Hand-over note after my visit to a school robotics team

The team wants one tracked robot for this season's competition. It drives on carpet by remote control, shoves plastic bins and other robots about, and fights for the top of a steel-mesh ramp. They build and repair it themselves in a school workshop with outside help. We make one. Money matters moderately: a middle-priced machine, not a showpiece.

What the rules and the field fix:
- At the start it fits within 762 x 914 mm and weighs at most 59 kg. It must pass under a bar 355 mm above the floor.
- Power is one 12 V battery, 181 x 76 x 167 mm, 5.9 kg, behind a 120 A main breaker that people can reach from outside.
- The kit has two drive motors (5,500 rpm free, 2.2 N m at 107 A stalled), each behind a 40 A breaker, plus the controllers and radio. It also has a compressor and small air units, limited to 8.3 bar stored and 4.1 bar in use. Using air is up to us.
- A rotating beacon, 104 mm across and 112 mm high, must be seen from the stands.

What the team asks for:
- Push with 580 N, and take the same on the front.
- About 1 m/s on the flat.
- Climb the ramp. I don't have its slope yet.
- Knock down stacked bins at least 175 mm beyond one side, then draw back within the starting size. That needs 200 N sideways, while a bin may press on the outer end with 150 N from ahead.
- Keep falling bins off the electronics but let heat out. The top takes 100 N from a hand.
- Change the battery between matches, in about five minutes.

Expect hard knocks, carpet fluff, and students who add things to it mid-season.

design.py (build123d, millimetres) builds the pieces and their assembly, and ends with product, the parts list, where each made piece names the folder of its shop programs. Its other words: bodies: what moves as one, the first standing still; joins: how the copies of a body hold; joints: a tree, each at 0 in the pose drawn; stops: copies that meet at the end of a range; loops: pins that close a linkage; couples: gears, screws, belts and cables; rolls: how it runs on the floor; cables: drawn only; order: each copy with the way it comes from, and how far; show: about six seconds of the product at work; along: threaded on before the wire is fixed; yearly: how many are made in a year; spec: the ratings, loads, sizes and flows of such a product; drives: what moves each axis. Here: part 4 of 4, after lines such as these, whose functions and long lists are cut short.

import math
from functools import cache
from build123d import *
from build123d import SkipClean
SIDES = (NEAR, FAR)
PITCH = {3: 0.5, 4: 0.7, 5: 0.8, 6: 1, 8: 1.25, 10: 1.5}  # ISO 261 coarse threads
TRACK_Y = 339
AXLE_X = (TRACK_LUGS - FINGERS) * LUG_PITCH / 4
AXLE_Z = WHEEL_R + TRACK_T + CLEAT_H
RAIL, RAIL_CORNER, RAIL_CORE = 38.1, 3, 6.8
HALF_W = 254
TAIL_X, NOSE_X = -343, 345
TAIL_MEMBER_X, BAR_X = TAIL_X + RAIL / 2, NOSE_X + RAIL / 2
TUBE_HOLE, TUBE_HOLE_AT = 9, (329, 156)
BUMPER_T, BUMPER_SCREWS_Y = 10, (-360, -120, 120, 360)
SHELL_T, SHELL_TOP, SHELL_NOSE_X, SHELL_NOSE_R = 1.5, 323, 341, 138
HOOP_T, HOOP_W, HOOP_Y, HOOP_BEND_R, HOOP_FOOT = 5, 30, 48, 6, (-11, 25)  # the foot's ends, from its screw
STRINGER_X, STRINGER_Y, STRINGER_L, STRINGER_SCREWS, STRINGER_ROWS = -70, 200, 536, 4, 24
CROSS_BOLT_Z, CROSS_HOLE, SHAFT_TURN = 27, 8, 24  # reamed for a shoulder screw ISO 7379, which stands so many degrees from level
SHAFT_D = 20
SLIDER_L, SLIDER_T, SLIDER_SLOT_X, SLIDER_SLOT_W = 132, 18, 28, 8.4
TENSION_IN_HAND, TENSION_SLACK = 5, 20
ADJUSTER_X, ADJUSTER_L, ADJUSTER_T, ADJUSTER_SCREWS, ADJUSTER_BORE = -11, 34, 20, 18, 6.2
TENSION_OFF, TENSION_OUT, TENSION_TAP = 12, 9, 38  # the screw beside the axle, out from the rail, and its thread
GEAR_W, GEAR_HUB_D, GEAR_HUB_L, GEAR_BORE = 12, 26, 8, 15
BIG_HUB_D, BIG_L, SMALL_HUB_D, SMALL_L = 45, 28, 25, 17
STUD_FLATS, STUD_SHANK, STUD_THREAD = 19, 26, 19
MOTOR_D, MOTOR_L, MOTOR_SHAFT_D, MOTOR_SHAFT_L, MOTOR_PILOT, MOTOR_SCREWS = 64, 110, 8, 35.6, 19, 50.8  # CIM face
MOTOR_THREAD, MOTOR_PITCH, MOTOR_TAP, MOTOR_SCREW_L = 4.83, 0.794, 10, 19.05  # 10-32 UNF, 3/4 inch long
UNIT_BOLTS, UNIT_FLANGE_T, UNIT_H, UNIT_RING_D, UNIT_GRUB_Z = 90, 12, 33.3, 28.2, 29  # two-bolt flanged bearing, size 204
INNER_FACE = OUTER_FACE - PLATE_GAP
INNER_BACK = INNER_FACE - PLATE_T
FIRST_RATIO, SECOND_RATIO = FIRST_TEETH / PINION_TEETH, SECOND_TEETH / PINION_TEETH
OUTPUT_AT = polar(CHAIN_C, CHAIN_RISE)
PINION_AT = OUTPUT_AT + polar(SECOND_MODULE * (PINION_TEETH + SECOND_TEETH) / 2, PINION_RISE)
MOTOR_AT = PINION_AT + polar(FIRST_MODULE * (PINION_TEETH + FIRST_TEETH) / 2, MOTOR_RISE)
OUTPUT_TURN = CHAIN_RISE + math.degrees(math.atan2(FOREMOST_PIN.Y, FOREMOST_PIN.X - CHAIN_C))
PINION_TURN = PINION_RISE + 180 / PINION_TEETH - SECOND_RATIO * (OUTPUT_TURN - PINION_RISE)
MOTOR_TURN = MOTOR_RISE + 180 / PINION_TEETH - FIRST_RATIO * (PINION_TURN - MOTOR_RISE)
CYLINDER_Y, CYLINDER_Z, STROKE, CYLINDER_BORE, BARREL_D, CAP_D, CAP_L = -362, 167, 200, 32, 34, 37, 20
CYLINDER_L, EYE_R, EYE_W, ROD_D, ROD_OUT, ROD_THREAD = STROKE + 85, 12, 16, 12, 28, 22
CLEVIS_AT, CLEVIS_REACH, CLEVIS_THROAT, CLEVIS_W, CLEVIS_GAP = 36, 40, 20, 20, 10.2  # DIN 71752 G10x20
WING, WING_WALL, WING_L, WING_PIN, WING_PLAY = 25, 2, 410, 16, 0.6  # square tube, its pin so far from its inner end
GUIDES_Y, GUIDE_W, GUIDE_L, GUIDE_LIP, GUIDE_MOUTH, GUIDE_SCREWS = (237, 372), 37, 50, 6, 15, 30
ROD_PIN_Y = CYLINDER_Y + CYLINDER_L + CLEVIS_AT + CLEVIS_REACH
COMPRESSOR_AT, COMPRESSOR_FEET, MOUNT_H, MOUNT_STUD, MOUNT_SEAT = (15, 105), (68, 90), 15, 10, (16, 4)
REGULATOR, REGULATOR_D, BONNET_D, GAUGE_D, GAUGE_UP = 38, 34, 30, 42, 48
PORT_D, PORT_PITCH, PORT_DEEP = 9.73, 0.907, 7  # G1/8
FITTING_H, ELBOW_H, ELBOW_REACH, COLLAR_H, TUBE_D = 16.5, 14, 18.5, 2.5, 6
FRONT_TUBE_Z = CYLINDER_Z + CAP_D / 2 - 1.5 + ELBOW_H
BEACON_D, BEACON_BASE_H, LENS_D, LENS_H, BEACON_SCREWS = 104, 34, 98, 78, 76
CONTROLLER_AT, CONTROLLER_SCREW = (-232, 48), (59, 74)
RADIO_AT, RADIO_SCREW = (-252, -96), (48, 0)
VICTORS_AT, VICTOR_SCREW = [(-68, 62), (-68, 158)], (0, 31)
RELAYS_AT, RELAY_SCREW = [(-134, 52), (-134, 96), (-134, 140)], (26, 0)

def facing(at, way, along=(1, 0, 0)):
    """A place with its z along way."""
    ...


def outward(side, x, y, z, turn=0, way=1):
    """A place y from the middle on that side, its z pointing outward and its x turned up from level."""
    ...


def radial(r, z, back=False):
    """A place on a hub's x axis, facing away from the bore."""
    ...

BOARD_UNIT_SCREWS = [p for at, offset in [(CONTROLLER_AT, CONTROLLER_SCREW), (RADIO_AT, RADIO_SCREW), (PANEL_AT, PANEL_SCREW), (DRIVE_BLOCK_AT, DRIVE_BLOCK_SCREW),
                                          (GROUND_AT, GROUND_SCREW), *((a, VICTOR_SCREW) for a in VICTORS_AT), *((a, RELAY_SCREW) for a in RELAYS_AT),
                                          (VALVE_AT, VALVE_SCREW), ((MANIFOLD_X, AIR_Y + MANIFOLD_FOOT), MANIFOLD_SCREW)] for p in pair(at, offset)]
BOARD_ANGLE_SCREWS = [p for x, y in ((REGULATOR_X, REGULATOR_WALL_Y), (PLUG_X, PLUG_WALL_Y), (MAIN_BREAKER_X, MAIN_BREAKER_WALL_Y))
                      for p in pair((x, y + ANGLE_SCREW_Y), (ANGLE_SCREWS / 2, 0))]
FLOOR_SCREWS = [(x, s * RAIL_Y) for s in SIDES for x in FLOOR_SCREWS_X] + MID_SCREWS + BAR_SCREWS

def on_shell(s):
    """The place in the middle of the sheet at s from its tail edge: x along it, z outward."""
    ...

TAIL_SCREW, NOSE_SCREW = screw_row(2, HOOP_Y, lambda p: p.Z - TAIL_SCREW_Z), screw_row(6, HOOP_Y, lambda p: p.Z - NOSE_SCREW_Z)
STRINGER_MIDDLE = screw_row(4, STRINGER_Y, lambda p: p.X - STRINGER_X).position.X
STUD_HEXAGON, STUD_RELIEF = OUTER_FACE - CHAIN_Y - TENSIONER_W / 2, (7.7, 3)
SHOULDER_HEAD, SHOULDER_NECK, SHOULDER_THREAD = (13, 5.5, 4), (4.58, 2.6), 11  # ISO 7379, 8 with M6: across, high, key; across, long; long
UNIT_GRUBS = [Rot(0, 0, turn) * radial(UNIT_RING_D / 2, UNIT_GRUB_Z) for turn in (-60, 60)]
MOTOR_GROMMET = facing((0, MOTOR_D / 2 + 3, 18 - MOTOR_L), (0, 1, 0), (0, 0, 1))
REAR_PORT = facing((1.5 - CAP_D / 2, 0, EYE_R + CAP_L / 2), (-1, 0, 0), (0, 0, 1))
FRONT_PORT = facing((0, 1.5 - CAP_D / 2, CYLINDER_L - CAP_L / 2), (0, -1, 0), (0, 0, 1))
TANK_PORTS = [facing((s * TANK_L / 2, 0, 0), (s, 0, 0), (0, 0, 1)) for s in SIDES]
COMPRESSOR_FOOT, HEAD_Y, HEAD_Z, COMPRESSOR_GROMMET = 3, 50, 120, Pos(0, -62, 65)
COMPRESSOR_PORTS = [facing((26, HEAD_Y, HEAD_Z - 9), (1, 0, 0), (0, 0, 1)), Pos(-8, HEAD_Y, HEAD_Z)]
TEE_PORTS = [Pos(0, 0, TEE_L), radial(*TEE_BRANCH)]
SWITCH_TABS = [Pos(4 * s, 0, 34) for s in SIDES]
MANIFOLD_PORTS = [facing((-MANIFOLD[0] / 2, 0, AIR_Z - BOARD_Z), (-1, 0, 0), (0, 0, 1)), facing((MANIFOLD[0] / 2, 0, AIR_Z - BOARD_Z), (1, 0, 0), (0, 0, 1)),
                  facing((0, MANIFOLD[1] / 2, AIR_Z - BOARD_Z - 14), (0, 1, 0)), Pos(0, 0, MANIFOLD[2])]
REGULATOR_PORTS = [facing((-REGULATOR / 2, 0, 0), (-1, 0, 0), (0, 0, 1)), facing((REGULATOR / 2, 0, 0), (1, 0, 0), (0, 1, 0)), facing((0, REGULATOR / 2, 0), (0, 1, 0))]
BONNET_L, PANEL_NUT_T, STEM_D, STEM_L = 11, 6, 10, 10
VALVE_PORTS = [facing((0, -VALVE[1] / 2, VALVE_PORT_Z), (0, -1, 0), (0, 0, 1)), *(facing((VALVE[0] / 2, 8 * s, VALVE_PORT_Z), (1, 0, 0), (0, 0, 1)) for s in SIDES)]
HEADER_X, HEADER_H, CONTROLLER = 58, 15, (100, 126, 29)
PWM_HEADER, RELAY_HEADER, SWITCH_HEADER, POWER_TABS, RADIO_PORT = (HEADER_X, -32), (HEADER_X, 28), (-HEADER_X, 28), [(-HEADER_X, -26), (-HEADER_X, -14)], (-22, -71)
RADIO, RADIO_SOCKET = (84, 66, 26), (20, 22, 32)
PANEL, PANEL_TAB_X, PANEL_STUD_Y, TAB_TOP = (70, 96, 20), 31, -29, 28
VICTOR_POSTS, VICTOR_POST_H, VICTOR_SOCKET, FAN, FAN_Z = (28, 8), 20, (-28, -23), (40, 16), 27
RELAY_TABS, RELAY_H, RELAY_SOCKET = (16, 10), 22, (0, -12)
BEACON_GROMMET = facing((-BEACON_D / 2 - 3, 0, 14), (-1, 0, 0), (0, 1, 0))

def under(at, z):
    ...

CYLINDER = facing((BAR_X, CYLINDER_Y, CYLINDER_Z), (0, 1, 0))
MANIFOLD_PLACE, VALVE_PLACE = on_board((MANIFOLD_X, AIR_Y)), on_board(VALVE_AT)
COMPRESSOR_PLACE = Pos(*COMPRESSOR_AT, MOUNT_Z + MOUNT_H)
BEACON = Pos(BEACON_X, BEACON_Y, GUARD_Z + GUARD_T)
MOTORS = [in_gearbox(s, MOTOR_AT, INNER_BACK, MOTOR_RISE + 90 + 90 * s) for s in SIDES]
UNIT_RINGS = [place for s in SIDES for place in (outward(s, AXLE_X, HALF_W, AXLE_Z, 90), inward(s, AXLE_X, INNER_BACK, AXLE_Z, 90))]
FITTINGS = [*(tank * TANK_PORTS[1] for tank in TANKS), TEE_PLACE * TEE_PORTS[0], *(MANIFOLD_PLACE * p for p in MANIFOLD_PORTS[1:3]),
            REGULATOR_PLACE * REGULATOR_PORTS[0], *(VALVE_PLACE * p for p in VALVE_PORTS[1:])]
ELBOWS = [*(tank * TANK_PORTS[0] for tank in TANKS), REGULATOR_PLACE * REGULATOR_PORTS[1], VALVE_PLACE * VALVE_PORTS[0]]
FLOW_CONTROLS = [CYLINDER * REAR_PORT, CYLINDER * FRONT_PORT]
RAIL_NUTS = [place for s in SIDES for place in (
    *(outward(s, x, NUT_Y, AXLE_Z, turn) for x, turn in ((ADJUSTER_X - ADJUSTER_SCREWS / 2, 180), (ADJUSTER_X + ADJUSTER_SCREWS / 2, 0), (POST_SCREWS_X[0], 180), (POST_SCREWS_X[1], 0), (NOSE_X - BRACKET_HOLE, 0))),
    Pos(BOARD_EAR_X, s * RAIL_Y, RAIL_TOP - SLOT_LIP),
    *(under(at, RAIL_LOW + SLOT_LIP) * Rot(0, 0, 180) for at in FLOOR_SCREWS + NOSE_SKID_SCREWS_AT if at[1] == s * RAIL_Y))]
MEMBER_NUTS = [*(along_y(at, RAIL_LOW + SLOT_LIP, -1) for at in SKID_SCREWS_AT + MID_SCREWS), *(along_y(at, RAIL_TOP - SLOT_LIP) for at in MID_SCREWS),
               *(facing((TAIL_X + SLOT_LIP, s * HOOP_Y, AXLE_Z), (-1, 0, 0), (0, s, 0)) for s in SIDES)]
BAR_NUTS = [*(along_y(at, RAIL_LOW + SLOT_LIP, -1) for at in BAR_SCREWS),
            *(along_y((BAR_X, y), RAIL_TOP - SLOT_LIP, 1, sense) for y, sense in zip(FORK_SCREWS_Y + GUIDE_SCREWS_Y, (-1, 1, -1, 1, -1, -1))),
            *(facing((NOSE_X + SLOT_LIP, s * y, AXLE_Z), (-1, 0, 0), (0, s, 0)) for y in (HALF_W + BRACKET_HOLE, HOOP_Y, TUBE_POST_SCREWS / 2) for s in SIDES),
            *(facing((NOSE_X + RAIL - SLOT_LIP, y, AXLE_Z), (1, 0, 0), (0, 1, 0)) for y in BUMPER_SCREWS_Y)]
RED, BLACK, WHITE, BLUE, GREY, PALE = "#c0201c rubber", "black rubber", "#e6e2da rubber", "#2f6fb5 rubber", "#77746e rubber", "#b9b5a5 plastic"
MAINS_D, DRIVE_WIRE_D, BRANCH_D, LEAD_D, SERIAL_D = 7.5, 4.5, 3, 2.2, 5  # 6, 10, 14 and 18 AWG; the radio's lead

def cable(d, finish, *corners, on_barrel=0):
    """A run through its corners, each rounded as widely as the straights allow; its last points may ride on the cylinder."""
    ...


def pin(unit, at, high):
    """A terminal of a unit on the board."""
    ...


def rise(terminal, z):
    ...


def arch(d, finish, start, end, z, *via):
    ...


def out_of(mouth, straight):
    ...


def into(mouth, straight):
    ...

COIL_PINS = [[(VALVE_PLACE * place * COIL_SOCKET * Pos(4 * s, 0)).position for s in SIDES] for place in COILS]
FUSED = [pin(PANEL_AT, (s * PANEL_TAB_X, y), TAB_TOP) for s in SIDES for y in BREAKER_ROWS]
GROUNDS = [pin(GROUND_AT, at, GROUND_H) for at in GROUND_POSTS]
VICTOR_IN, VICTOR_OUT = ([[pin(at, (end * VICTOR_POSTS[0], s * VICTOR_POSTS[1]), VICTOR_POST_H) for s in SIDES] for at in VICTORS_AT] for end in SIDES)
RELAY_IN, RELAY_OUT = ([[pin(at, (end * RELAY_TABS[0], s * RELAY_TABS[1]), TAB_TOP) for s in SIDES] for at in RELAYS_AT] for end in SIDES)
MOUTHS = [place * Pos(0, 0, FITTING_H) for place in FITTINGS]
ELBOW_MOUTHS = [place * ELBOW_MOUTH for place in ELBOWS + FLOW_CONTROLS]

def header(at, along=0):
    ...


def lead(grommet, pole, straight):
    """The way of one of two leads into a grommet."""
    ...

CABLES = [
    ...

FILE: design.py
    cable(DRIVE_WIRE_D, RED, *rise(VICTOR_OUT[1][0], 204), (-20, 90, 204), (150, 50, 206), *lead(MOTORS[1] * MOTOR_GROMMET, -1, 24)),
    cable(DRIVE_WIRE_D, BLACK, *rise(VICTOR_OUT[1][1], 212), (-16, 98, 212), (150, 58, 210), *lead(MOTORS[1] * MOTOR_GROMMET, 1, 24)),

    arch(BRANCH_D, RED, FUSED[1], RELAY_IN[0][0], 197),
    arch(BRANCH_D, RED, FUSED[3], RELAY_IN[1][0], 203, (-160, 30)),
    arch(BRANCH_D, RED, FUSED[2], RELAY_IN[2][0], 208, (-165, 30)),
    arch(BRANCH_D, BLACK, GROUNDS[1], RELAY_IN[0][1], 196),
    arch(BRANCH_D, BLACK, GROUNDS[2], RELAY_IN[1][1], 196),
    arch(BRANCH_D, BLACK, GROUNDS[6], RELAY_IN[2][1], 200),
    arch(BRANCH_D, RED, FUSED[0], header(POWER_TABS[0]), 203),
    arch(BRANCH_D, BLACK, GROUNDS[0], header(POWER_TABS[1]), 194, (-198, 150)),

    *(arch(LEAD_D, BLUE, RELAY_OUT[0][k], COIL_PINS[k][0], 242 + 4 * k) for k in (0, 1)),
    *(arch(LEAD_D, BLACK, GROUNDS[5 - k], COIL_PINS[k][1], 232 + 4 * k) for k in (0, 1)),
    *(cable(LEAD_D, finish, *rise(RELAY_OUT[1][k], 234), (-30, 4 * k - 10, 234), (74 + 6 * k, 4 * k - 10, 250), (84 + 6 * k, -190, 270 - 6 * k), (106 + 8 * k, -196, 214), *lead(BEACON * BEACON_GROMMET, 1 - 2 * k, 32 - 8 * k))
      for k, finish in enumerate((RED, WHITE))),
    *(cable(BRANCH_D, finish, *rise(RELAY_OUT[2][k], 242), (-30, 70 + 8 * k, 226), *lead(COMPRESSOR_PLACE * COMPRESSOR_GROMMET, 2 * k - 1, 34)) for k, finish in enumerate((RED, BLACK))),
    *(arch(LEAD_D, WHITE, header(PWM_HEADER, 12 * k), pin(at, VICTOR_SOCKET, HEADER_H), 190 + 28 * k, *[(-104, 110)] * k) for k, at in enumerate(VICTORS_AT)),
    *(arch(LEAD_D, WHITE, header(RELAY_HEADER, 18 * k - 18), pin(at, RELAY_SOCKET, TAB_TOP), 189) for k, at in enumerate(RELAYS_AT)),
    *(arch(LEAD_D, finish, (MANIFOLD_PLACE * MANIFOLD_PORTS[3] * SWITCH_TABS[k]).position, header(SWITCH_HEADER, 6 * k), 246 + 4 * k, (5 * k - 312, -90)) for k, finish in enumerate((WHITE, BLACK))),
    arch(SERIAL_D, GREY, pin(RADIO_AT, RADIO_SOCKET[:2], RADIO_SOCKET[2]), pin(CONTROLLER_AT, RADIO_PORT, HEADER_H + 4), 214),

    cable(TUBE_D, PALE, *out_of(MOUTHS[2], 26), (110, 90, 228), *into(ELBOW_MOUTHS[1], 72)),
    cable(TUBE_D, PALE, *out_of(MOUTHS[1], 26), *into(MOUTHS[0], 26)),
    cable(TUBE_D, PALE, *out_of(ELBOW_MOUTHS[0], 36), (62, -8, 190), (-20, -14, 215), (-75, -42, 220), (-215, -135, 218), (-262, -146, 196), *into(MOUTHS[4], 30)),
    cable(TUBE_D, PALE, MOUTHS[3].position, MOUTHS[5].position),
    arch(TUBE_D, PALE, ELBOW_MOUTHS[2].position, ELBOW_MOUTHS[3].position, 236),
    cable(TUBE_D, PALE, *out_of(MOUTHS[6], 24), (-104, -146, 214), (-130, -185, 214), (-125, -238, 185), (-60, -238, 200), (165, -238, 288), (262, -226, 228), (272, -226, TUBE_HOLE_AT[1]),
          *((TUBE_HOLE_AT[0], -HALF_W + y, TUBE_HOLE_AT[1]) for y in (28, 3, -9, -24)), *into(ELBOW_MOUTHS[4], 22), on_barrel=2),
    cable(TUBE_D, PALE, *out_of(MOUTHS[7], 57), (-71.5, -20, 168), (-71.5, 22, 168), (-50, 22, 168), (40, 18, 172), (120, 0, 178), (200, 0, 178), (280, 0, FRONT_TUBE_Z),
          *((x, 0, FRONT_TUBE_Z) for x in (NOSE_X - 10, NOSE_X + 1, BAR_X)), *into(ELBOW_MOUTHS[5], 22), on_barrel=2),
]

# ---------------------------------------------------------------- Product
ALU, SHEET_ALU, ALLOY, BRIGHT = "aluminium 6061-T6", "aluminium 5052-H32", "alloy steel 42CrMo4", "steel C45"
PROFILE, WELDABLE = "aluminium 6063-T6", "structural steel S355"


def made(folder, material, finish):
    return {"folder": folder, "material": material, "finish": finish}


def bought(name, material, finish, grams, *threads, **more):
    return {"bought": name, "material": material, "finish": finish, "grams": grams, **({"threads": list(threads)} if threads else {}), **more}


def thread(place, d, pitch, deep, male=False):
    """A thread that runs from a place along its -z."""
    return {"male": male, "d": d, "pitch": pitch, "from": list(place.position), "to": list((place * Pos(0, 0, -deep)).position)}


def ports(places, deep=PORT_DEEP):
    return [thread(place, PORT_D, PORT_PITCH, deep) for place in places]


STUD = thread(Pos(), PORT_D, PORT_PITCH, 6, male=True)
UNIT = "two-bolt flanged ball bearing, size 204, bore 20, locked by two set screws"
CIM = "brushed DC motor CIM 12 V 320 W, 5500 rpm, 2.2 N m at 107 A stalled"
AIR_CYLINDER = "round air cylinder 32 x 200, 330 N at 4.1 bar"
STRAIGHT, BENT = "brass push-in air fitting, straight, G1/8 to 6 mm tube, 17 bar", "brass push-in air elbow, G1/8 to 6 mm tube, 17 bar"
LEAD_ACID, LAMP = "sealed lead-acid battery 12 V 18 Ah", "rotating beacon 12 V 21 W, blue"
VICTOR, MAIN = "speed controller Victor 884, 12 V 40 A, with fan", "main circuit breaker and switch 12 V 120 A"
REGULATOR_NAME, GAUGE_NAME = "air regulator G1/8, set to 4.1 bar, panel mount", "air gauge 42 in a chrome case, 0 to 11 bar, G1/8 below"
VALVE_NAME, VENT_NAME = "pneumatic solenoid valve 5/3, exhaust centre, on its base, G1/8, two coils 12 V DC 3 W", "mini ball valve G1/8"
THROTTLE = "one-way air flow control, meter-in, elbow G1/8 to 6 mm tube, set by its slotted needle"
SPROCKET = "snowblower track drive wheel 204 x 42, 12 pairs of fingers, steel hub bored 20 with an 8 cross hole, spare for the 121 x 1143 belt"
IDLER = "snowblower track idler wheel 204 x 42 with two oiled bronze bushes 20, spare for the 121 x 1143 belt"
ROLLER = "yoke track roller, needle bearing NATR10, 10 x 30 x 15"
TRIM = "rubber edge trim, channel 7.5 x 12 for 1.5 sheet, cut to length"

PIECES = {
    "Shell": made("shell", SHEET_ALU, "#e2d01c paint"),
    "Hoop": made("hoop", SHEET_ALU, "aluminium"),
    "Side rail": made("side_rail", PROFILE, "aluminium"),
    "Cross member": made("cross_member", PROFILE, "aluminium"),
    "Nose bar": made("nose_bar", PROFILE, "aluminium"),
    "Corner bracket": made("corner_bracket", ALU, "aluminium"),
    "Corner post": made("corner_post", ALU, "aluminium"),
    "Shell tab": made("shell_tab", ALU, "aluminium"),
    "Far shell tab": made("far_shell_tab", ALU, "aluminium"),
    "Stringer": made("stringer", PROFILE, "aluminium"),
    "Tube post": made("tube_post", ALU, "aluminium"),
    "Bumper": made("bumper", "HDPE", "black plastic"),
    "Floor": made("floor", "PC", "#2c2c30 plastic"),
    "Electronics board": made("electronics_board", "PC", "#2c2c30 plastic"),
    "Skid": made("skid", "HDPE", "black plastic"),
    "Nose skid": made("nose_skid", "HDPE", "black plastic"),
    "Drive shaft": made("drive_shaft", ALLOY, "steel"),
    "Idler axle": made("idler_axle", WELDABLE, "steel"),
    "Slider": {**made("slider", WELDABLE, "steel"), "threads": [thread(facing((SLIDER_L / 2, TENSION_OFF, TENSION_OUT), (1, 0, 0), (0, 1, 0)), 6, PITCH[6], TENSION_TAP)]},
    "Adjuster block": made("adjuster_block", ALU, "aluminium"),
    "Near outer plate": made("near_outer_plate", ALU, "aluminium"),
    "Far outer plate": made("far_outer_plate", ALU, "aluminium"),
    "Near inner plate": made("near_inner_plate", ALU, "aluminium"),
    "Far inner plate": made("far_inner_plate", ALU, "aluminium"),
    "Spacer": made("spacer", ALU, "aluminium"),
    "Motor pinion": made("motor_pinion", ALLOY, "steel"),
    "Pinion shaft": made("pinion_shaft", ALLOY, "steel"),
    "Output shaft": made("output_shaft", ALLOY, "steel"),
    "Gear wheel": made("gear_wheel", ALLOY, "steel"),
    "Motor gear wheel": made("motor_gear_wheel", ALLOY, "steel"),
    "Tensioner stud": {**made("tensioner_stud", BRIGHT, "steel"), "threads": [thread(Pos(0, 0, STUD_THREAD - STUD_RELIEF[1] - STUD_SHANK), 10, PITCH[10], STUD_THREAD - STUD_RELIEF[1], male=True)]},
    "Gear cover": made("gear_cover", SHEET_ALU, "dark grey paint"),
    "Battery tray": made("battery_tray", SHEET_ALU, "aluminium"),
    "Battery pad": made("battery_pad", "rubber NBR", "black rubber"),
    "Plug bracket": made("plug_bracket", SHEET_ALU, "black paint"),
    "Regulator bracket": made("regulator_bracket", SHEET_ALU, "black paint"),
    "Breaker bracket": made("breaker_bracket", SHEET_ALU, "black paint"),
    "Tank stop": made("tank_stop", PROFILE, "aluminium"),
    "Cylinder fork": made("cylinder_fork", ALU, "aluminium"),
    "Wing": made("wing", PROFILE, "aluminium"),
    "Wing guide": made("wing_guide", "acetal (POM)", "black plastic"),
    "Fork pin": made("fork_pin", BRIGHT, "steel"),
    "Clevis pin": made("clevis_pin", BRIGHT, "steel"),
    "Gear pan": made("gear_pan", SHEET_ALU, "dark grey paint"),
    "Hoop socket": made("hoop_socket", ALU, "aluminium"),
    "Rail sleeve": made("rail_sleeve", BRIGHT, "steel"),

    "Track": bought("snowblower rubber track belt 121 x 1143, corded, 21 pairs of drive lugs", "rubber NR", "#26231f rubber", 2600),
    "Sprocket wheel": bought(SPROCKET, "PA6", "#ece4da plastic", 690),
    "Sprocket hub": bought(SPROCKET, "mild steel", "zinc steel", 235),
    "Idler wheel": bought(IDLER, "PA6", "#ece4da plastic", 530),
    "Idler bush": bought(IDLER, "sintered bronze", "bronze", 29),
    "Wing plug": bought("tube end plug or cap, plug for tube 25 x 25 x 1-2.5", "LDPE", "black plastic", 3.7),
    "Wing roller": bought("shielded ball bearing 624-2Z, 4 x 13 x 5", "bearing steel 100Cr6", "steel", 3.1),
    "Roller pin": bought("hardened dowel pin 4 x 40", "bearing steel 100Cr6", "steel", 3.9),
    "Near trim": bought(TRIM, "rubber EPDM", "black rubber", 85),
    "Far trim": bought(TRIM, "rubber EPDM", "black rubber", 85),
    "Tail trim": bought(TRIM, "rubber EPDM", "black rubber", 40),
    "Grommet": bought("rubber grommet, bore 6.5, for a 9 mm hole in 5 mm plate", "rubber NBR", "black rubber", 1),
    "Sight plug": bought("ribbed blanking plug with flange, for a 22 mm hole", "LDPE", "black plastic", 1.5),
    "Slot cover": bought("T-slot cover strip, slot 8, cut to length", "PVC", "#ecc81e plastic", 5, flexible=True),
    "Motor": bought(CIM, "steel", "black paint", 900, *(thread(Pos(0, s * MOTOR_SCREWS / 2), MOTOR_THREAD, MOTOR_PITCH, MOTOR_TAP) for s in SIDES)),
    "Motor screw": bought("socket cap screw 10-32 UNF x 3/4 inch, with locking patch", "steel", "blackened steel", 4, thread(Pos(), MOTOR_THREAD, MOTOR_PITCH, MOTOR_SCREW_L, male=True)),
    "Motor rotor": bought(CIM, "steel", "steel", 400),
    "Flanged bearing": bought(UNIT, "cast iron", "dark grey paint", 388),
    "Flanged bearing ring": bought(UNIT, "bearing steel 100Cr6", "steel", 72, *(thread(place, 6, PITCH[6], (UNIT_RING_D - SHAFT_D) / 2) for place in UNIT_GRUBS)),
    "Ball bearing": {"bought": "BEARING 6001"},
    "Ball bearing ring": {"bought": "BEARING 6001"},
    "Tensioner roller": bought(ROLLER, "bearing steel 100Cr6", "steel", 40),
    "Tensioner ring": bought(ROLLER, "bearing steel 100Cr6", "steel", 24),
    "Pinion clip": bought("push-on retaining clip for an 8 mm shaft, 13 x 0.8", "spring steel", "blackened steel", 0.4),
    "Chain": bought("roller chain 06B-1, simplex, 42 pitches with its joining link", "steel", "grey steel", 165),
    "Large chain sprocket": bought("sprocket 06B-1, 30 teeth, bore 20, keyway 6", BRIGHT, "steel", 470, thread(radial(BIG_HUB_D / 2, BIG_L / 2, back=True), 6, PITCH[6], (BIG_HUB_D - SHAFT_D) / 2)),
    "Small chain sprocket": bought("sprocket 06B-1, 12 teeth, bore 15, keyway 5", BRIGHT, "steel", 55, thread(radial(SMALL_HUB_D / 2, SMALL_L / 2, back=True), 4, PITCH[4], (SMALL_HUB_D - GEAR_BORE) / 2)),
    "Motor key": bought("parallel key DIN6885 A 2 x 2 x 10, steel C45", BRIGHT, "steel", 0.3),
    "Gear key": bought("parallel key DIN6885 A 5 x 5 x 16, steel C45", BRIGHT, "steel", 2.9),
    "Drive key": bought("parallel key DIN6885 A 6 x 6 x 25, steel C45", BRIGHT, "steel", 6.7),

    "Battery": bought(LEAD_ACID, "ABS", "#55545c plastic", 5900),
    "Battery terminal": bought(LEAD_ACID, "brass", "tin", 15),
    "Terminal boot": bought("insulating boot for a battery terminal", "rubber EPDM", "black rubber", 3),
    "Battery fuse": bought("bolt-down strip fuse 200 A 32 V, M5 holes 30 apart, with insulating cover", "PA6", "black plastic", 15),
    "Battery strap": bought("cam buckle strap, 25 mm webbing", "webbing", "black fabric", 45, flexible=True),
    "Battery plug": bought("two-pole battery connector SB50, a mated pair, 120 A", "PC", "#8c8c90 plastic", 90),
    "Main breaker": bought(MAIN, "bakelite", "black plastic", 115),
    "Main breaker button": bought(MAIN, "PA6", "red plastic", 2),
    "Stud boot": bought("insulating boot for an M6 stud terminal", "rubber EPDM", "red rubber", 2),
    "Breaker panel": bought("four-way ATO blade breaker panel 12 V, 30 A a way", "PBT-GF30", "black plastic", 140),
    "Drive breaker block": bought("two-way MAXI breaker block with screw terminals, 12 V, 60 A a way", "PBT-GF30", "black plastic", 130),
    "Branch breaker": bought("self-resetting ATO blade circuit breaker 12 V 20 A", "PA6", "light grey plastic", 8),
    "Drive breaker": bought("self-resetting MAXI blade circuit breaker 12 V 40 A", "PA6", "red plastic", 18),
    "Ground block": bought("ground distribution block 12 V 150 A", "brass", "tin", 150),
    "Robot controller": bought("robot controller Innovation First, 12 V 5 W, 16 PWM and 8 relay outputs", "ABS", "black plastic", 400),
    "Radio": bought("radio modem 900 MHz with aerial, 1 W, fed by the controller", "ABS", "dark grey plastic", 170),
    "Speed controller": bought(VICTOR, "ABS", "dark grey plastic", 85),
    "Speed controller fan": bought(VICTOR, "PBT-GF30", "black plastic", 25),
    "Relay module": bought("relay module Spike, 12 V 20 A", "ABS", "#1f3f8f plastic", 55),
    "Beacon": bought(LAMP, "ABS", "black plastic", 380, *(thread(under((0, s * BEACON_SCREWS / 2), 0), 4, PITCH[4], 10) for s in SIDES)),
    "Beacon lens": bought(LAMP, "PC", "#14206e plastic", 75),

    "Compressor": bought("air compressor 12 V 130 W, 8.3 bar", "aluminium", "dark grey paint", 2200, *ports(COMPRESSOR_PORTS)),
    "Rubber mount": bought("rubber buffer mount 15 x 15 M4, two studs 10 mm", "steel", "black rubber", 8,
                           *(thread(Pos(0, 0, z), 4, PITCH[4], MOUNT_STUD, male=True) for z in (0, MOUNT_H + MOUNT_STUD))),
    "Relief valve": bought("adjustable air relief valve G1/8, set to 8.3 bar", "brass", "brass", 30, STUD),
    "Tee": bought("brass street tee G1/8", "brass", "brass", 40, STUD, *ports(TEE_PORTS, 9)),
    "Air tank": bought("air tank 0.26 l, G1/8 at both ends, 17 bar", "stainless steel 304", "stainless steel", 300, *ports(TANK_PORTS)),
    "Tank clip": bought("spring steel tool clip 51, zinc plated", "spring steel", "zinc steel", 14, flexible=True),
    "Manifold": bought("four-port air manifold G1/8 with foot", "aluminium", "aluminium", 70, *ports(MANIFOLD_PORTS, 6.5)),
    "Pressure switch": bought("pressure switch G1/8, opens at 7.5 bar, 12 V", "aluminium", "aluminium", 45, STUD),
    "Vent valve": bought(VENT_NAME, "brass", "brass", 45, STUD),
    "Vent valve lever": bought(VENT_NAME, "PA6", "red plastic", 2),
    "Regulator": bought(REGULATOR_NAME, "zinc", "dark grey paint", 150, *ports(REGULATOR_PORTS, 9), thread(Pos(0, 0, REGULATOR_D / 2 + BONNET_L), BONNET_D, 1.5, BONNET_L, male=True)),
    "Regulator knob": bought(REGULATOR_NAME, "ABS", "black plastic", 10),
    "Regulator nut": bought("panel nut M30x1.5", "brass", "chrome", 35, thread(Pos(0, 0, PANEL_NUT_T), BONNET_D, 1.5, PANEL_NUT_T)),
    "Gauge": bought(GAUGE_NAME, "steel", "chrome", 70, thread(facing((0, REGULATOR / 2 - GAUGE_UP, 0), (0, 1, 0)), PORT_D, PORT_PITCH, 8, male=True)),
    "Gauge dial": bought(GAUGE_NAME, "aluminium", "white paint", 1.5),
    "Gauge pointer": bought(GAUGE_NAME, "aluminium", "black paint", 0.2),
    "Solenoid valve": bought(VALVE_NAME, "aluminium", "aluminium", 100, *ports(VALVE_PORTS)),
    "Solenoid coil": bought(VALVE_NAME, "PA6", "light grey plastic", 28),
    "Fitting": bought(STRAIGHT, "brass", "brass", 14, STUD),
    "Fitting collar": bought(STRAIGHT, "acetal (POM)", "#e03a1e plastic", 0.3),
    "Elbow": bought(BENT, "brass", "black plastic", 13, STUD),
    "Elbow collar": bought(BENT, "acetal (POM)", "#e03a1e plastic", 0.3),
    "Flow control": bought(THROTTLE, "brass", "black plastic", 18, STUD),
    "Flow control collar": bought(THROTTLE, "acetal (POM)", "#e03a1e plastic", 0.3),
    "Air cylinder": bought(AIR_CYLINDER, "stainless steel 304", "chrome", 450, *ports((REAR_PORT, FRONT_PORT))),
    "Air cylinder rod": bought(AIR_CYLINDER, "stainless steel 304", "chrome", 295, thread(Pos(0, 0, CYLINDER_L + ROD_OUT + ROD_THREAD), 10, 1.25, ROD_THREAD, male=True)),
    "Clevis": bought("rod clevis DIN 71752 G10x20, M10x1.25", "steel", "zinc steel", 75, thread(Rot(180, 0, 0), 10, 1.25, CLEVIS_REACH - CLEVIS_THROAT)),

    "Slot nut": bought("T-slot nut for profile, slot 8, M6, drop-in with ball, steel", "mild steel", "zinc steel", 13.8, thread(Pos(0, 0, 1.2), 6, PITCH[6], 7.6)),
    "Large slot nut": bought("T-slot nut for profile, slot 8, M8, drop-in with ball, steel", "mild steel", "zinc steel", 12.6, thread(Pos(0, 0, 1.2), 8, PITCH[8], 7.6)),
    "Cross bolt": bought("shoulder screw 8 x 30, M6, ISO 7379, 12.9", "alloy steel 12.9", "blackened steel", 19,
                         thread(Pos(0, 0, -SHOULDER_NECK[1]), 6, PITCH[6], SHOULDER_THREAD - SHOULDER_NECK[1], male=True)),
    "Axle washer": bought("large or penny washer ISO7093 M10, 30 x 2.5, zinc steel", "mild steel", "zinc steel", 12.2),

    # Screws and set screws in the gearboxes and axles go in with medium threadlocker, which the joins leave out
    **{name: {"bought": size} for size, names in {
        "ISO4762 M8x45": ["Frame screw"], "ISO4762 M8x20": ["Plate screw"], "ISO4762 M6x30": ["Block screw", "Skid screw", "Socket screw"], "ISO4762 M6x20": ["Spacer screw"],
        "ISO7380 M10x20": ["Axle screw"], "ISO7380 M6x20": ["Deck screw"], "ISO7380 M6x16": ["Bracket screw", "Post screw", "Hoop screw"], "ISO7380 M5x16": ["Tab screw"],
        "ISO7380 M4x22": ["Plug screw"], "ISO7380 M4x12": ["Cover screw", "Unit screw", "Angle screw", "Beacon screw", "Breaker screw"],
        "ISO7380 M4x10": ["Tray screw", "Pan screw", "Shell screw", "Stop screw"],
        "ISO10642 M6x20": ["Fork screw", "Guide screw", "Bumper screw"], "ISO7380 M4x8": ["Clip screw"],
        "ISO4017 M10x80": ["Rail bolt"], "ISO4017 M10x40": ["Bearing bolt"], "ISO4017 M8x30": ["Clamp bolt"], "ISO4017 M6x80": ["Tension screw"],
        "ISO4026 M4x5": ["Set screw"], "ISO4026 M6x5": ["Bearing set screw"], "ISO4026 M6x12": ["Large set screw"],
        "ISO7040 M10": ["Bearing nut", "Tensioner nut"], "ISO7040 M6": ["Cross bolt nut"], "ISO10511 M4": ["Mount nut"], "ISO4035 M6": ["Jam nut"], "ISO4035 M10x1.25": ["Rod nut"],
        "ISO7089 M10": ["Bearing washer", "Tensioner washer"], "ISO7089 M8": ["Clamp washer"], "ISO7089 M6": ["Deck washer", "Skid washer"], "ISO7089 M4": ["Mount washer"],
        "NYLON M20": ["Thrust washer"], "CLINCH M4": ["Clinch nut"], "DIN6799 8": ["E-clip"]}.items() for name in names},
}


def n(name, *numbers):
    """Copies of a piece by their numbers."""
    return [f"{name}-{k}" for k in numbers]


def first(name, count):
    return n(name, *range(1, count + 1))


def put(copies, way=None, travel=40, **more):
    return {"put": copies, **({"from": list(way), "travel": travel} if way else {}), **more}


def group(name, steps, way=None, travel=40, **more):
    return [{"group": name, "steps": steps}, put(["@" + name], way, travel, **more)]


FORE, AFT, ABOVE, BELOW, FAR_SIDE, NEAR_SIDE = (1, 0, 0), (-1, 0, 0), (0, 0, 1), (0, 0, -1), (0, 1, 0), (0, -1, 0)
z_of = lambda place: list(place.z_axis.direction)
hoop_nuts, stringer_nuts = (lambda i: n("Clinch nut", 5 + i, 7 + i)), (lambda i: first("Clinch nut", 8 + (i + 1) * STRINGER_SCREWS)[-STRINGER_SCREWS:])
SLOT_NUTS = first("Slot nut", len(RAIL_NUTS + MEMBER_NUTS + BAR_NUTS))
BODIES, JOINS, JOINTS, COUPLES, STOPS, DRIVES, RAIL_STEPS, GEARBOX_STEPS, MOTOR_STEPS, TRACK_STEPS = {"frame": []}, *([] for _ in range(9))

for side, s in zip(("near", "far"), SIDES):
    i, out, inner = (s + 1) // 2, (0, s, 0), (0, -s, 0)

    def own(name, count=1, *which):
        """This side's copies of a piece that it has count of: all, or some."""
        return n(name, *(i * count + k for k in which or range(1, count + 1)))

    def one(name, count=1, k=1):
        return own(name, count, k)[0]

    def axis_at(at, y):
        return {"at": [AXLE_X + at.X, s * y, AXLE_Z + at.Y], "axis": [0, 1, 0]}

    def turned_by(angle):
        return [math.cos(math.radians(angle)), 0, math.sin(math.radians(angle))]

    outer_plate, inner_plate = f"{side.title()} outer plate-1", f"{side.title()} inner plate-1"
    tension_at = outward(s, ADJUSTER_X, HALF_W, AXLE_Z) * Pos(0, TENSION_OFF, TENSION_OUT)
    BODIES |= {
        f"{side} sprocket": [*map(one, ("Drive shaft", "Drive key", "Large chain sprocket", "Large set screw", "Sprocket hub", "Sprocket wheel", "Cross bolt", "Cross bolt nut")),
                             *own("Flanged bearing ring", 2), *own("Bearing set screw", 4)],
        f"{side} output": [one("Output shaft"), one("Gear wheel"), one("Small chain sprocket"), *own("Gear key", 3, 1, 2), one("Set screw", 2, 1), f"Set screw-{5 + i}", *own("Ball bearing ring", 4, 1, 3)],
        f"{side} pinion": [one("Pinion shaft"), one("Motor gear wheel"), one("Gear key", 3, 3), one("Set screw", 2, 2), *own("Ball bearing ring", 4, 2, 4)],
        f"{side} rotor": [*map(one, ("Motor rotor", "Motor key", "Motor pinion")), *own("Pinion clip", 2)],
        f"{side} slider": [*map(one, ("Slider", "Idler axle", "Axle screw", "Axle washer")), *own("Thrust washer", 2)],
        f"{side} adjuster": [one("Tension screw"), *own("Jam nut", 2)],
        f"{side} idler": [one("Idler wheel"), *own("Idler bush", 2)]}
    JOINTS += [
        {"name": f"{side} sprocket", "type": "hinge", "on": "frame", "moves": f"{side} sprocket", **axis_at(Vector(), TRACK_Y)},
        {"name": f"{side} output", "type": "hinge", "on": "frame", "moves": f"{side} output", **axis_at(OUTPUT_AT, INNER_FACE)},
        {"name": f"{side} pinion", "type": "hinge", "on": "frame", "moves": f"{side} pinion", **axis_at(PINION_AT, INNER_FACE)},
        {"name": f"{side} rotor", "type": "hinge", "on": "frame", "moves": f"{side} rotor", **axis_at(MOTOR_AT, INNER_BACK)},
        {"name": f"{side} tension", "type": "slide", "on": "frame", "moves": f"{side} slider", "at": [-AXLE_X, s * HALF_W, AXLE_Z], "axis": [1, 0, 0],
         "range": [-TENSION_IN_HAND, TENSION_SLACK], "holds_by": [one("Clamp washer", 2), one("Slider")]},  # set with the two clamp bolts slackened
        {"name": f"{side} adjuster", "type": "hinge", "on": "frame", "moves": f"{side} adjuster", "at": list(tension_at.position), "axis": [1, 0, 0],
         "range": [-360 * TENSION_SLACK / PITCH[6], 360 * TENSION_IN_HAND / PITCH[6]]},
        {"name": f"{side} idler", "type": "hinge", "on": f"{side} slider", "moves": f"{side} idler", "at": [-AXLE_X, s * TRACK_Y, AXLE_Z], "axis": [0, 1, 0]}]
    COUPLES += [
        {"follows": f"{side} idler", "drive": f"{side} sprocket", "between": [one("Sprocket wheel"), one("Idler wheel")], "belt": one("Track")},
        {"follows": f"{side} output", "drive": f"{side} sprocket", "between": [one("Small chain sprocket"), one("Large chain sprocket")], "belt": one("Chain")},
        {"follows": f"{side} pinion", "drive": f"{side} output", "ratio": -SECOND_RATIO, "between": [one("Pinion shaft"), one("Gear wheel")]},
        {"follows": f"{side} rotor", "drive": f"{side} pinion", "ratio": -FIRST_RATIO, "between": [one("Motor pinion"), one("Motor gear wheel")]},
        {"follows": f"{side} tension", "drive": f"{side} adjuster", "ratio": -PITCH[6] / 360, "between": [one("Slider"), one("Tension screw")]}]
    STOPS += [{"joint": f"{side} tension", "at": at, "between": [one("Slider"), one("Clamp bolt", 2)]} for at in (-TENSION_IN_HAND, TENSION_SLACK)]
    # At 40 A, stalled and unloaded; gears and chain pass on 85%. A track runs at the speed of its cords, so both push 2 x 32 N m / PITCH_R = 615 N within their breakers' rating
    DRIVES += [{"joint": f"{side} sprocket", "by": [one("Motor"), one("Motor rotor")], "rated": 32, "peak": 89, "speed": 695}]
    JOINS += [[one("Slot cover"), one("Side rail"), "snap"], [f"{side.title()} trim-1", "Shell-1", "clamp"], [one("Idler axle"), one("Slider"), "weld"],
              *([clip, one("Motor rotor"), "clamp"] for clip in own("Pinion clip", 2)),
              *([bearing, plate, "press"] for bearing, plate in zip(own("Ball bearing", 4), (outer_plate, outer_plate, inner_plate, inner_plate))),
              [one("Sight plug"), outer_plate, "press"], [one("Terminal boot"), one("Battery terminal"), "clamp"], [one("Stud boot"), "Main breaker-1", "clamp"],
              *([clip, one("Air tank"), "clamp"] for clip in own("Tank clip", 2)), *([nut, one("Hoop"), "press"] for nut in hoop_nuts(i)),
              *([nut, one("Stringer"), "press"] for nut in stringer_nuts(i))]

    RAIL_STEPS += group(f"{side} rail", [put(own("Side rail")), put([*own("Slot nut", len(RAIL_NUTS) // 2), *own("Large slot nut", 3)], FORE, 700)], out, 60)
    RAIL_STEPS += [put(own("Frame screw", 2), out, 70)]
    GEARBOX_STEPS += [
        *group(f"{side} outer plate", [put([outer_plate]), *(put([one("Ball bearing", 4, k), one("Ball bearing ring", 4, k)], inner, 15) for k in (1, 2)),
                                       put(own("Spacer", 4), inner, 15), put(own("Spacer screw", 8, 1, 2, 3, 4), out, 25),
                                       put(own("Tensioner stud"), inner, 30), put(own("Tensioner washer"), out, 20), put(own("Tensioner nut"), out, 20),
                                       put([one("Tensioner roller"), one("Tensioner ring")], inner, 20), put(own("E-clip"), AFT, 15)], inner, 30),
        put(own("Plate screw"), inner, 25), put(own("Rail sleeve", 2), out, 45), put(own("Rail bolt", 2), inner, 85),
        put([one("Flanged bearing", 2), one("Flanged bearing ring", 2)], out, 40), put(own("Bearing washer", 4, 1, 2), out, 30), put(own("Bearing nut", 4, 1, 2), out, 30),
        *group(f"{side} drive shaft", [put(own("Drive shaft")), put(own("Drive key"), turned_by(SHAFT_TURN), 10), put(own("Large chain sprocket"), inner, 100),
                                       put(own("Large set screw"), turned_by(SHAFT_TURN + 180), 15)], inner, 178),
        *group(f"{side} output shaft", [put(own("Output shaft")), put(own("Gear key", 3, 1, 2), turned_by(OUTPUT_TURN), 10), put(own("Gear wheel"), inner, 50), put(own("Small chain sprocket"), out, 30),
                                        put([one("Set screw", 2, 1), f"Set screw-{5 + i}"], turned_by(OUTPUT_TURN + 180), 10)], inner, 80),
        put(own("Chain"), in_place="threaded"),  # round the sprockets and under the roller, and closed by its joining link
        *group(f"{side} pinion shaft", [put(own("Pinion shaft")), put(own("Gear key", 3, 3), turned_by(PINION_TURN), 10), put(own("Motor gear wheel"), inner, 35),
                                        put(own("Set screw", 2, 2), turned_by(PINION_TURN + 180), 10)], inner, 80),
        *group(f"{side} inner plate", [put([inner_plate]), *(put([one("Ball bearing", 4, k), one("Ball bearing ring", 4, k)], out, 15) for k in (3, 4)),
                                       put(own("Bearing bolt", 2), out, 45), put([one("Flanged bearing", 2, 2), one("Flanged bearing ring", 2, 2)], inner, 40),
                                       put(own("Bearing washer", 4, 3, 4), inner, 30), put(own("Bearing nut", 4, 3, 4), inner, 30)], path=[[0, -48 * s, 0], [0, 0, 170]]),
        put(own("Spacer screw", 8, 5, 6), path=[[0, -25 * s, 0], [0, 0, 60]]), put(own("Spacer screw", 8, 7, 8), path=[[0, -25 * s, 0], [0, 0, -60]]),
        *(put([screw], z_of(place), 8) for screw, place in zip(own("Bearing set screw", 4), (ring * seat for ring in UNIT_RINGS[2 * i:] for seat in UNIT_GRUBS))),
        put(own("Sight plug"), out, 15), put(own("Gear pan"), BELOW, 145), put(own("Pan screw", 4), BELOW, 15)]
    MOTOR_STEPS += [  # a motor comes out the same way, with its pinion on, and leaves the gearbox shut
        *group(f"{side} motor", [put([one("Motor"), one("Motor rotor")]), put(own("Pinion clip", 2, 1), out, 30), put(own("Motor key"), turned_by(MOTOR_TURN), 10),
                                 put(own("Motor pinion"), out, 30), put(own("Pinion clip", 2, 2), out, 15)], path=[[0, -37 * s, 0], [0, 0, 120]]),
        put(own("Motor screw", 2), out, 100)]
    TRACK_STEPS += [
        *group(f"{side} slider", [put(own("Slider")), put(own("Idler axle"), out, 20)], out, 30),
        put(own("Clamp washer", 2), out, 20), put(own("Clamp bolt", 2), out, 35),
        *group(f"{side} adjuster", [put(own("Adjuster block")), put(own("Tension screw"), FORE, 85), put(own("Jam nut", 2, 1), AFT, 55), put(own("Jam nut", 2, 2), AFT, 55)], path=[[20, 0, 0], [0, 60 * s, 0]]),
        put(own("Block screw", 2), out, 35), put(own("Thrust washer", 2, 1), out, 80),
        *group(f"{side} track", [put(own("Track")), put([one("Sprocket wheel"), one("Sprocket hub")], out, 130), put([one("Idler wheel"), *own("Idler bush", 2)], out, 130)], out, 130),
        put(own("Thrust washer", 2, 2), out, 30), put(own("Axle washer"), out, 30), put(own("Axle screw"), out, 30),
        put(own("Cross bolt"), turned_by(SHAFT_TURN + 180), 44), put(own("Cross bolt nut"), turned_by(SHAFT_TURN), 12)]

fitted = lambda k: put(n("Fitting", k) + n("Fitting collar", k), z_of(FITTINGS[k - 1]), 8)
elbowed = lambda k: put(n("Elbow", k) + n("Elbow collar", k), z_of(ELBOWS[k - 1]), 8)
throttled = lambda k: put(n("Flow control", k) + n("Flow control collar", k), z_of(FLOW_CONTROLS[k - 1]), 8)
gauged = lambda k: put([f"{name}-{k}" for name in ("Gauge", "Gauge dial", "Gauge pointer")], ABOVE, 12)
UNIT_SCREWS, UNDER_DECK, RUN = first("Unit screw", len(BOARD_UNIT_SCREWS)), len(FLOOR_SCREWS), STROKE - 0.1
ORDER = [
    put(first("Cross member", 2)), put(SLOT_NUTS[len(RAIL_NUTS):-len(BAR_NUTS)], FAR_SIDE, 420), *RAIL_STEPS,
    *group("nose bar", [put(n("Nose bar", 1)), put(SLOT_NUTS[-len(BAR_NUTS):], FAR_SIDE, 800)], FORE, 60), put(n("Frame screw", 5, 6), FORE, 70),
    put(n("Bumper", 1), FORE), put(first("Bumper screw", len(BUMPER_SCREWS_Y)), FORE, 25),
    put(first("Corner bracket", 2), ABOVE, 60), put(n("Bracket screw", 1), NEAR_SIDE, 20), put(n("Bracket screw", 3), FAR_SIDE, 20), put(n("Bracket screw", 2, 4), AFT, 20),
    put(n("Slot cover", 1), NEAR_SIDE, 10), put(n("Slot cover", 2), FAR_SIDE, 10), put([*first("Hoop socket", 2), "Tube post-1"], AFT),
    put(first("Socket screw", 2) + n("Post screw", 5, 6), AFT), put(n("Grommet", 2), FORE, 15),
    *GEARBOX_STEPS, *MOTOR_STEPS,
    *group("floor", [put(n("Floor", 1)), put(["Battery tray-1", *first("Tank stop", 2), *first("Tank clip", 4), *first("Rubber mount", 4)], ABOVE),
                     put(first("Tray screw", 2) + first("Clip screw", 4) + first("Stop screw", 4), ABOVE, 60),
                     put(first("Mount washer", 4), BELOW, 15), put(first("Mount nut", 4), BELOW, 15), put(n("Battery pad", 1), ABOVE),
                     *(step for k in (1, 2) for step in group(f"tank {k}", [put(n("Air tank", k)), fitted(k), elbowed(k)], ABOVE, 60))], BELOW, 120),
    put(first("Deck washer", UNDER_DECK) + first("Skid", 2) + first("Nose skid", 2), BELOW), put(first("Skid washer", 8), BELOW), put(first("Deck screw", UNDER_DECK) + first("Skid screw", 8), BELOW),
    *group("compressor", [put(n("Compressor", 1)), put(n("Relief valve", 1), ABOVE, 10)], ABOVE, 120),
    put(n("Mount washer", 5, 6, 7, 8), ABOVE, 150), put(n("Mount nut", 5, 6, 7, 8), ABOVE, 150),
    *group("board", [
        put(n("Electronics board", 1)),
        *(put(unit, ABOVE) for unit in (["Robot controller-1", "Radio-1", "Breaker panel-1", "Drive breaker block-1", "Ground block-1", "Regulator bracket-1", *first("Relay module", 3)],
                                        ["Solenoid valve-1", *first("Solenoid coil", 2)], *([f"Speed controller-{k}", f"Speed controller fan-{k}"] for k in (1, 2)))),
        *group("plug bracket", [put(n("Plug bracket", 1)), put(first("Clinch nut", 2), FAR_SIDE, 10), put(n("Battery plug", 1), NEAR_SIDE, 20), put(first("Plug screw", 2), NEAR_SIDE, 30)], ABOVE),
        *group("breaker bracket", [put(n("Breaker bracket", 1)), put(n("Clinch nut", 3, 4), NEAR_SIDE, 10)], ABOVE),
        put(UNIT_SCREWS[:-2] + first("Angle screw", len(BOARD_ANGLE_SCREWS)), ABOVE, 20), put(first("Branch breaker", 4) + first("Drive breaker", 2), ABOVE, 15),
        put(["Main breaker-1", "Main breaker button-1"], FAR_SIDE, 20), put(first("Breaker screw", 2) + first("Stud boot", 2), FAR_SIDE, 20),
        fitted(7), fitted(8), elbowed(4),
        *group("regulator", [put(n("Regulator", 1)), fitted(6), elbowed(3), gauged(1)], path=[[0, 23, 0], [0, 0, 120]]),
        put(n("Regulator nut", 1), NEAR_SIDE, 15), put(n("Regulator knob", 1), NEAR_SIDE, 15),
        # The short tube stands in the regulator's inlet, and the manifold is pushed onto it before it is screwed down
        *group("manifold", [put(n("Manifold", 1)), fitted(4), fitted(5), put(n("Pressure switch", 1), ABOVE, 10), put(["Vent valve-1", "Vent valve lever-1"], AFT, 10)], AFT, 70),
        put(UNIT_SCREWS[-2:], ABOVE, 20)], ABOVE, 160),
    put(first("Deck washer", UNDER_DECK + 4)[-4:], ABOVE, 20), put(first("Deck screw", UNDER_DECK + 4)[-4:], ABOVE, 25),
    put(["Battery-1", *first("Battery terminal", 2)], ABOVE, 200), put(n("Battery fuse", 1), ABOVE, 20), put(first("Terminal boot", 2), ABOVE, 20), put(n("Battery strap", 1), in_place="tied"),
    *group("beacon", [put(n("Gear cover", 1)), put(["Beacon-1", "Beacon lens-1"], ABOVE), put(first("Beacon screw", 2), BELOW, 15)], ABOVE, 100), put(n("Gear cover", 2), ABOVE, 100),
    put(first("Cover screw", 8), ABOVE, 15), put(n("Tee", 1), FORE, 10), fitted(3), gauged(2),
    *TRACK_STEPS,
    *(step for k, s in zip((1, 2), SIDES) for step in (put(n("Corner post", k), (0, s, 0)), put(n("Post screw", 2 * k - 1, 2 * k), (0, s, 0), 20))),
    put(n("Grommet", 1), NEAR_SIDE, 15), put(n("Cylinder fork", 1), ABOVE),
    *(step for k, way in ((1, FORE), (2, AFT)) for step in group(f"guide {k}", [put(n("Wing guide", k)), *(put(n("Wing roller", r), way, 25) for r in (2 * k - 1, 2 * k)), put(n("Roller pin", k), ABOVE, 45)], ABOVE)),
    put(first("Fork screw", 2) + first("Guide screw", 4), ABOVE, 100),
    *group("cylinder", [put(["Air cylinder-1", "Air cylinder rod-1"]), put(n("Rod nut", 1), FAR_SIDE, 25), put(n("Clevis", 1), FAR_SIDE, 20), throttled(1), throttled(2)], ABOVE, 180),
    *group("wing", [put(n("Wing", 1)), put(n("Wing plug", 1), FAR_SIDE, 20)], FAR_SIDE, 420),
    put(["Fork pin-1", "Clevis pin-1"], FORE, 50), put(n("E-clip", 3, 4), ABOVE, 170),
    *group("lid", [
        put(n("Shell", 1)),
        *(step for i, s in enumerate(SIDES) for step in (
            *group(f"hoop {i + 1}", [put(n("Hoop", i + 1)), put(hoop_nuts(i)[:1], [-v for v in z_of(TAIL_SCREW)], 10), put(hoop_nuts(i)[1:], AFT, 10)], (0, s, 0), 230),
            *group(f"stringer {i + 1}", [put(n("Stringer", i + 1)), put(stringer_nuts(i), BELOW, 10)], (0, s, 0), 80))),
        put(n("Near trim", 1), NEAR_SIDE, 20), put(n("Far trim", 1), FAR_SIDE, 20), put(n("Tail trim", 1), list(-on_shell(0).x_axis.direction), 20),
        put(["Shell tab-1", "Far shell tab-1"], AFT, 20), put(n("Shell screw", 1, 2), z_of(TAIL_SCREW), 15), put(n("Shell screw", 3, 4, 5, 6), FORE, 15),
        put(first("Shell screw", 6 + 2 * STRINGER_SCREWS)[6:], ABOVE, 15)], ABOVE, 230),
    put(n("Tab screw", 1, 2), NEAR_SIDE, 20), put(n("Tab screw", 3, 4), FAR_SIDE, 20), put(first("Hoop screw", 2), AFT, 20)]

product = {
    "name": "Tracked competition robot no. 120",
    "yearly": 1,
    "pieces": PIECES,
    "bodies": {**BODIES, "barrel": ["Air cylinder-1", *first("Flow control", 2), *first("Flow control collar", 2)],
               "rod": ["Air cylinder rod-1", "Rod nut-1", "Clevis-1", "Clevis pin-1", "E-clip-4"], "wing": ["Wing-1", "Wing plug-1"]},
    "joins": [*JOINS, ["Tail trim-1", "Shell-1", "clamp"], ["Regulator knob-1", "Regulator-1", "press"], ["Wing plug-1", "Wing-1", "press"],
              *([f"Gauge pointer-{k}", f"Gauge-{k}", "press"] for k in (1, 2)),
              *([f"Roller pin-{k}", f"Wing guide-{k}", "press"] for k in (1, 2)), ["Terminal boot-1", "Battery fuse-1", "clamp"],  # the bolt that holds the fuse is drawn as part of the terminal
              ["Battery strap-1", "Battery-1", "tie"], ["Battery strap-1", "Floor-1", "tie"],
              *([nut, "Plug bracket-1", "press"] for nut in first("Clinch nut", 2)), *([nut, "Breaker bracket-1", "press"] for nut in n("Clinch nut", 3, 4)),
              *([breaker, "Breaker panel-1", "press"] for breaker in first("Branch breaker", 4)),  # plugged into spring contacts
              *([breaker, "Drive breaker block-1", "press"] for breaker in first("Drive breaker", 2))],
    "joints": [*JOINTS,
               {"name": "barrel", "type": "hinge", "on": "frame", "moves": "barrel", "at": [BAR_X, CYLINDER_Y, CYLINDER_Z], "axis": [1, 0, 0]},
               {"name": "stroke", "type": "slide", "on": "barrel", "moves": "rod", "at": list((CYLINDER * Pos(0, 0, CYLINDER_L)).position), "axis": [0, 1, 0], "range": [0, RUN]},
               {"name": "wing", "type": "slide", "on": "frame", "moves": "wing", "at": [BAR_X, GUIDES_Y[0], CYLINDER_Z], "axis": [0, 1, 0]}],
    "loops": [{"between": ["rod", "wing"], "at": [BAR_X, ROD_PIN_Y, CYLINDER_Z], "axis": [1, 0, 0]}],
    "couples": COUPLES,
    "stops": [*STOPS, *({"joint": "stroke", "at": at, "between": ["Air cylinder rod-1", "Air cylinder-1"]} for at in (0, RUN))],
    "drives": [*DRIVES, {"joint": "stroke", "by": ["Air cylinder-1", "Air cylinder rod-1"], "rated": 280, "peak": 330, "speed": 200}],
    "rolls": {"along": [1, 0, 0], "wheels": [["near sprocket", "Sprocket wheel-1"], ["far sprocket", "Sprocket wheel-2"]]},
    "cables": CABLES,
    "order": ORDER,
    "show": [{"move": {"roll": 500}, "seconds": 1.5}, {"move": {"stroke": RUN}, "seconds": 1}, {"move": {"roll": 900}, "seconds": 1.5},
             {"move": {"stroke": 0}, "seconds": 1}, {"move": {"roll": 0}, "seconds": 2}],
    "spec": {"grams": 53000, "volts": 12,
             "work": [{"drive": "stroke", "by": "fluid", "out": "wing", "travel": STROKE, "newtons": 200, "rated": 280}],
             "loads": [{"on": "Bumper-1", "newtons": 580, "way": AFT, "at": [NOSE_X + RAIL + BUMPER_T, 0, AXLE_Z]}, {"joint": "near sprocket", "newton_metres": 89}, {"in": "Air tank-1", "bar": 8.3},
                       {"on": "Hoop-1", "newtons": 100, "way": BELOW, "at": [0, -HOOP_Y, SHELL_TOP - SHELL_T]},
                       {"on": "Stringer-1", "newtons": 100, "way": BELOW, "at": [STRINGER_MIDDLE, -STRINGER_Y, SHELL_TOP - SHELL_T]},
                       {"on": "Wing-1", "newtons": 150, "way": AFT, "at": [BAR_X + WING / 2, ROD_PIN_Y - WING_PIN + WING_L - 10, CYLINDER_Z]}],
             "flows": [{"of": "air", "bar": 8.3, "in": list(FITTINGS[2].position), "out": list(ELBOWS[3].position), "bore": 3}]},
}
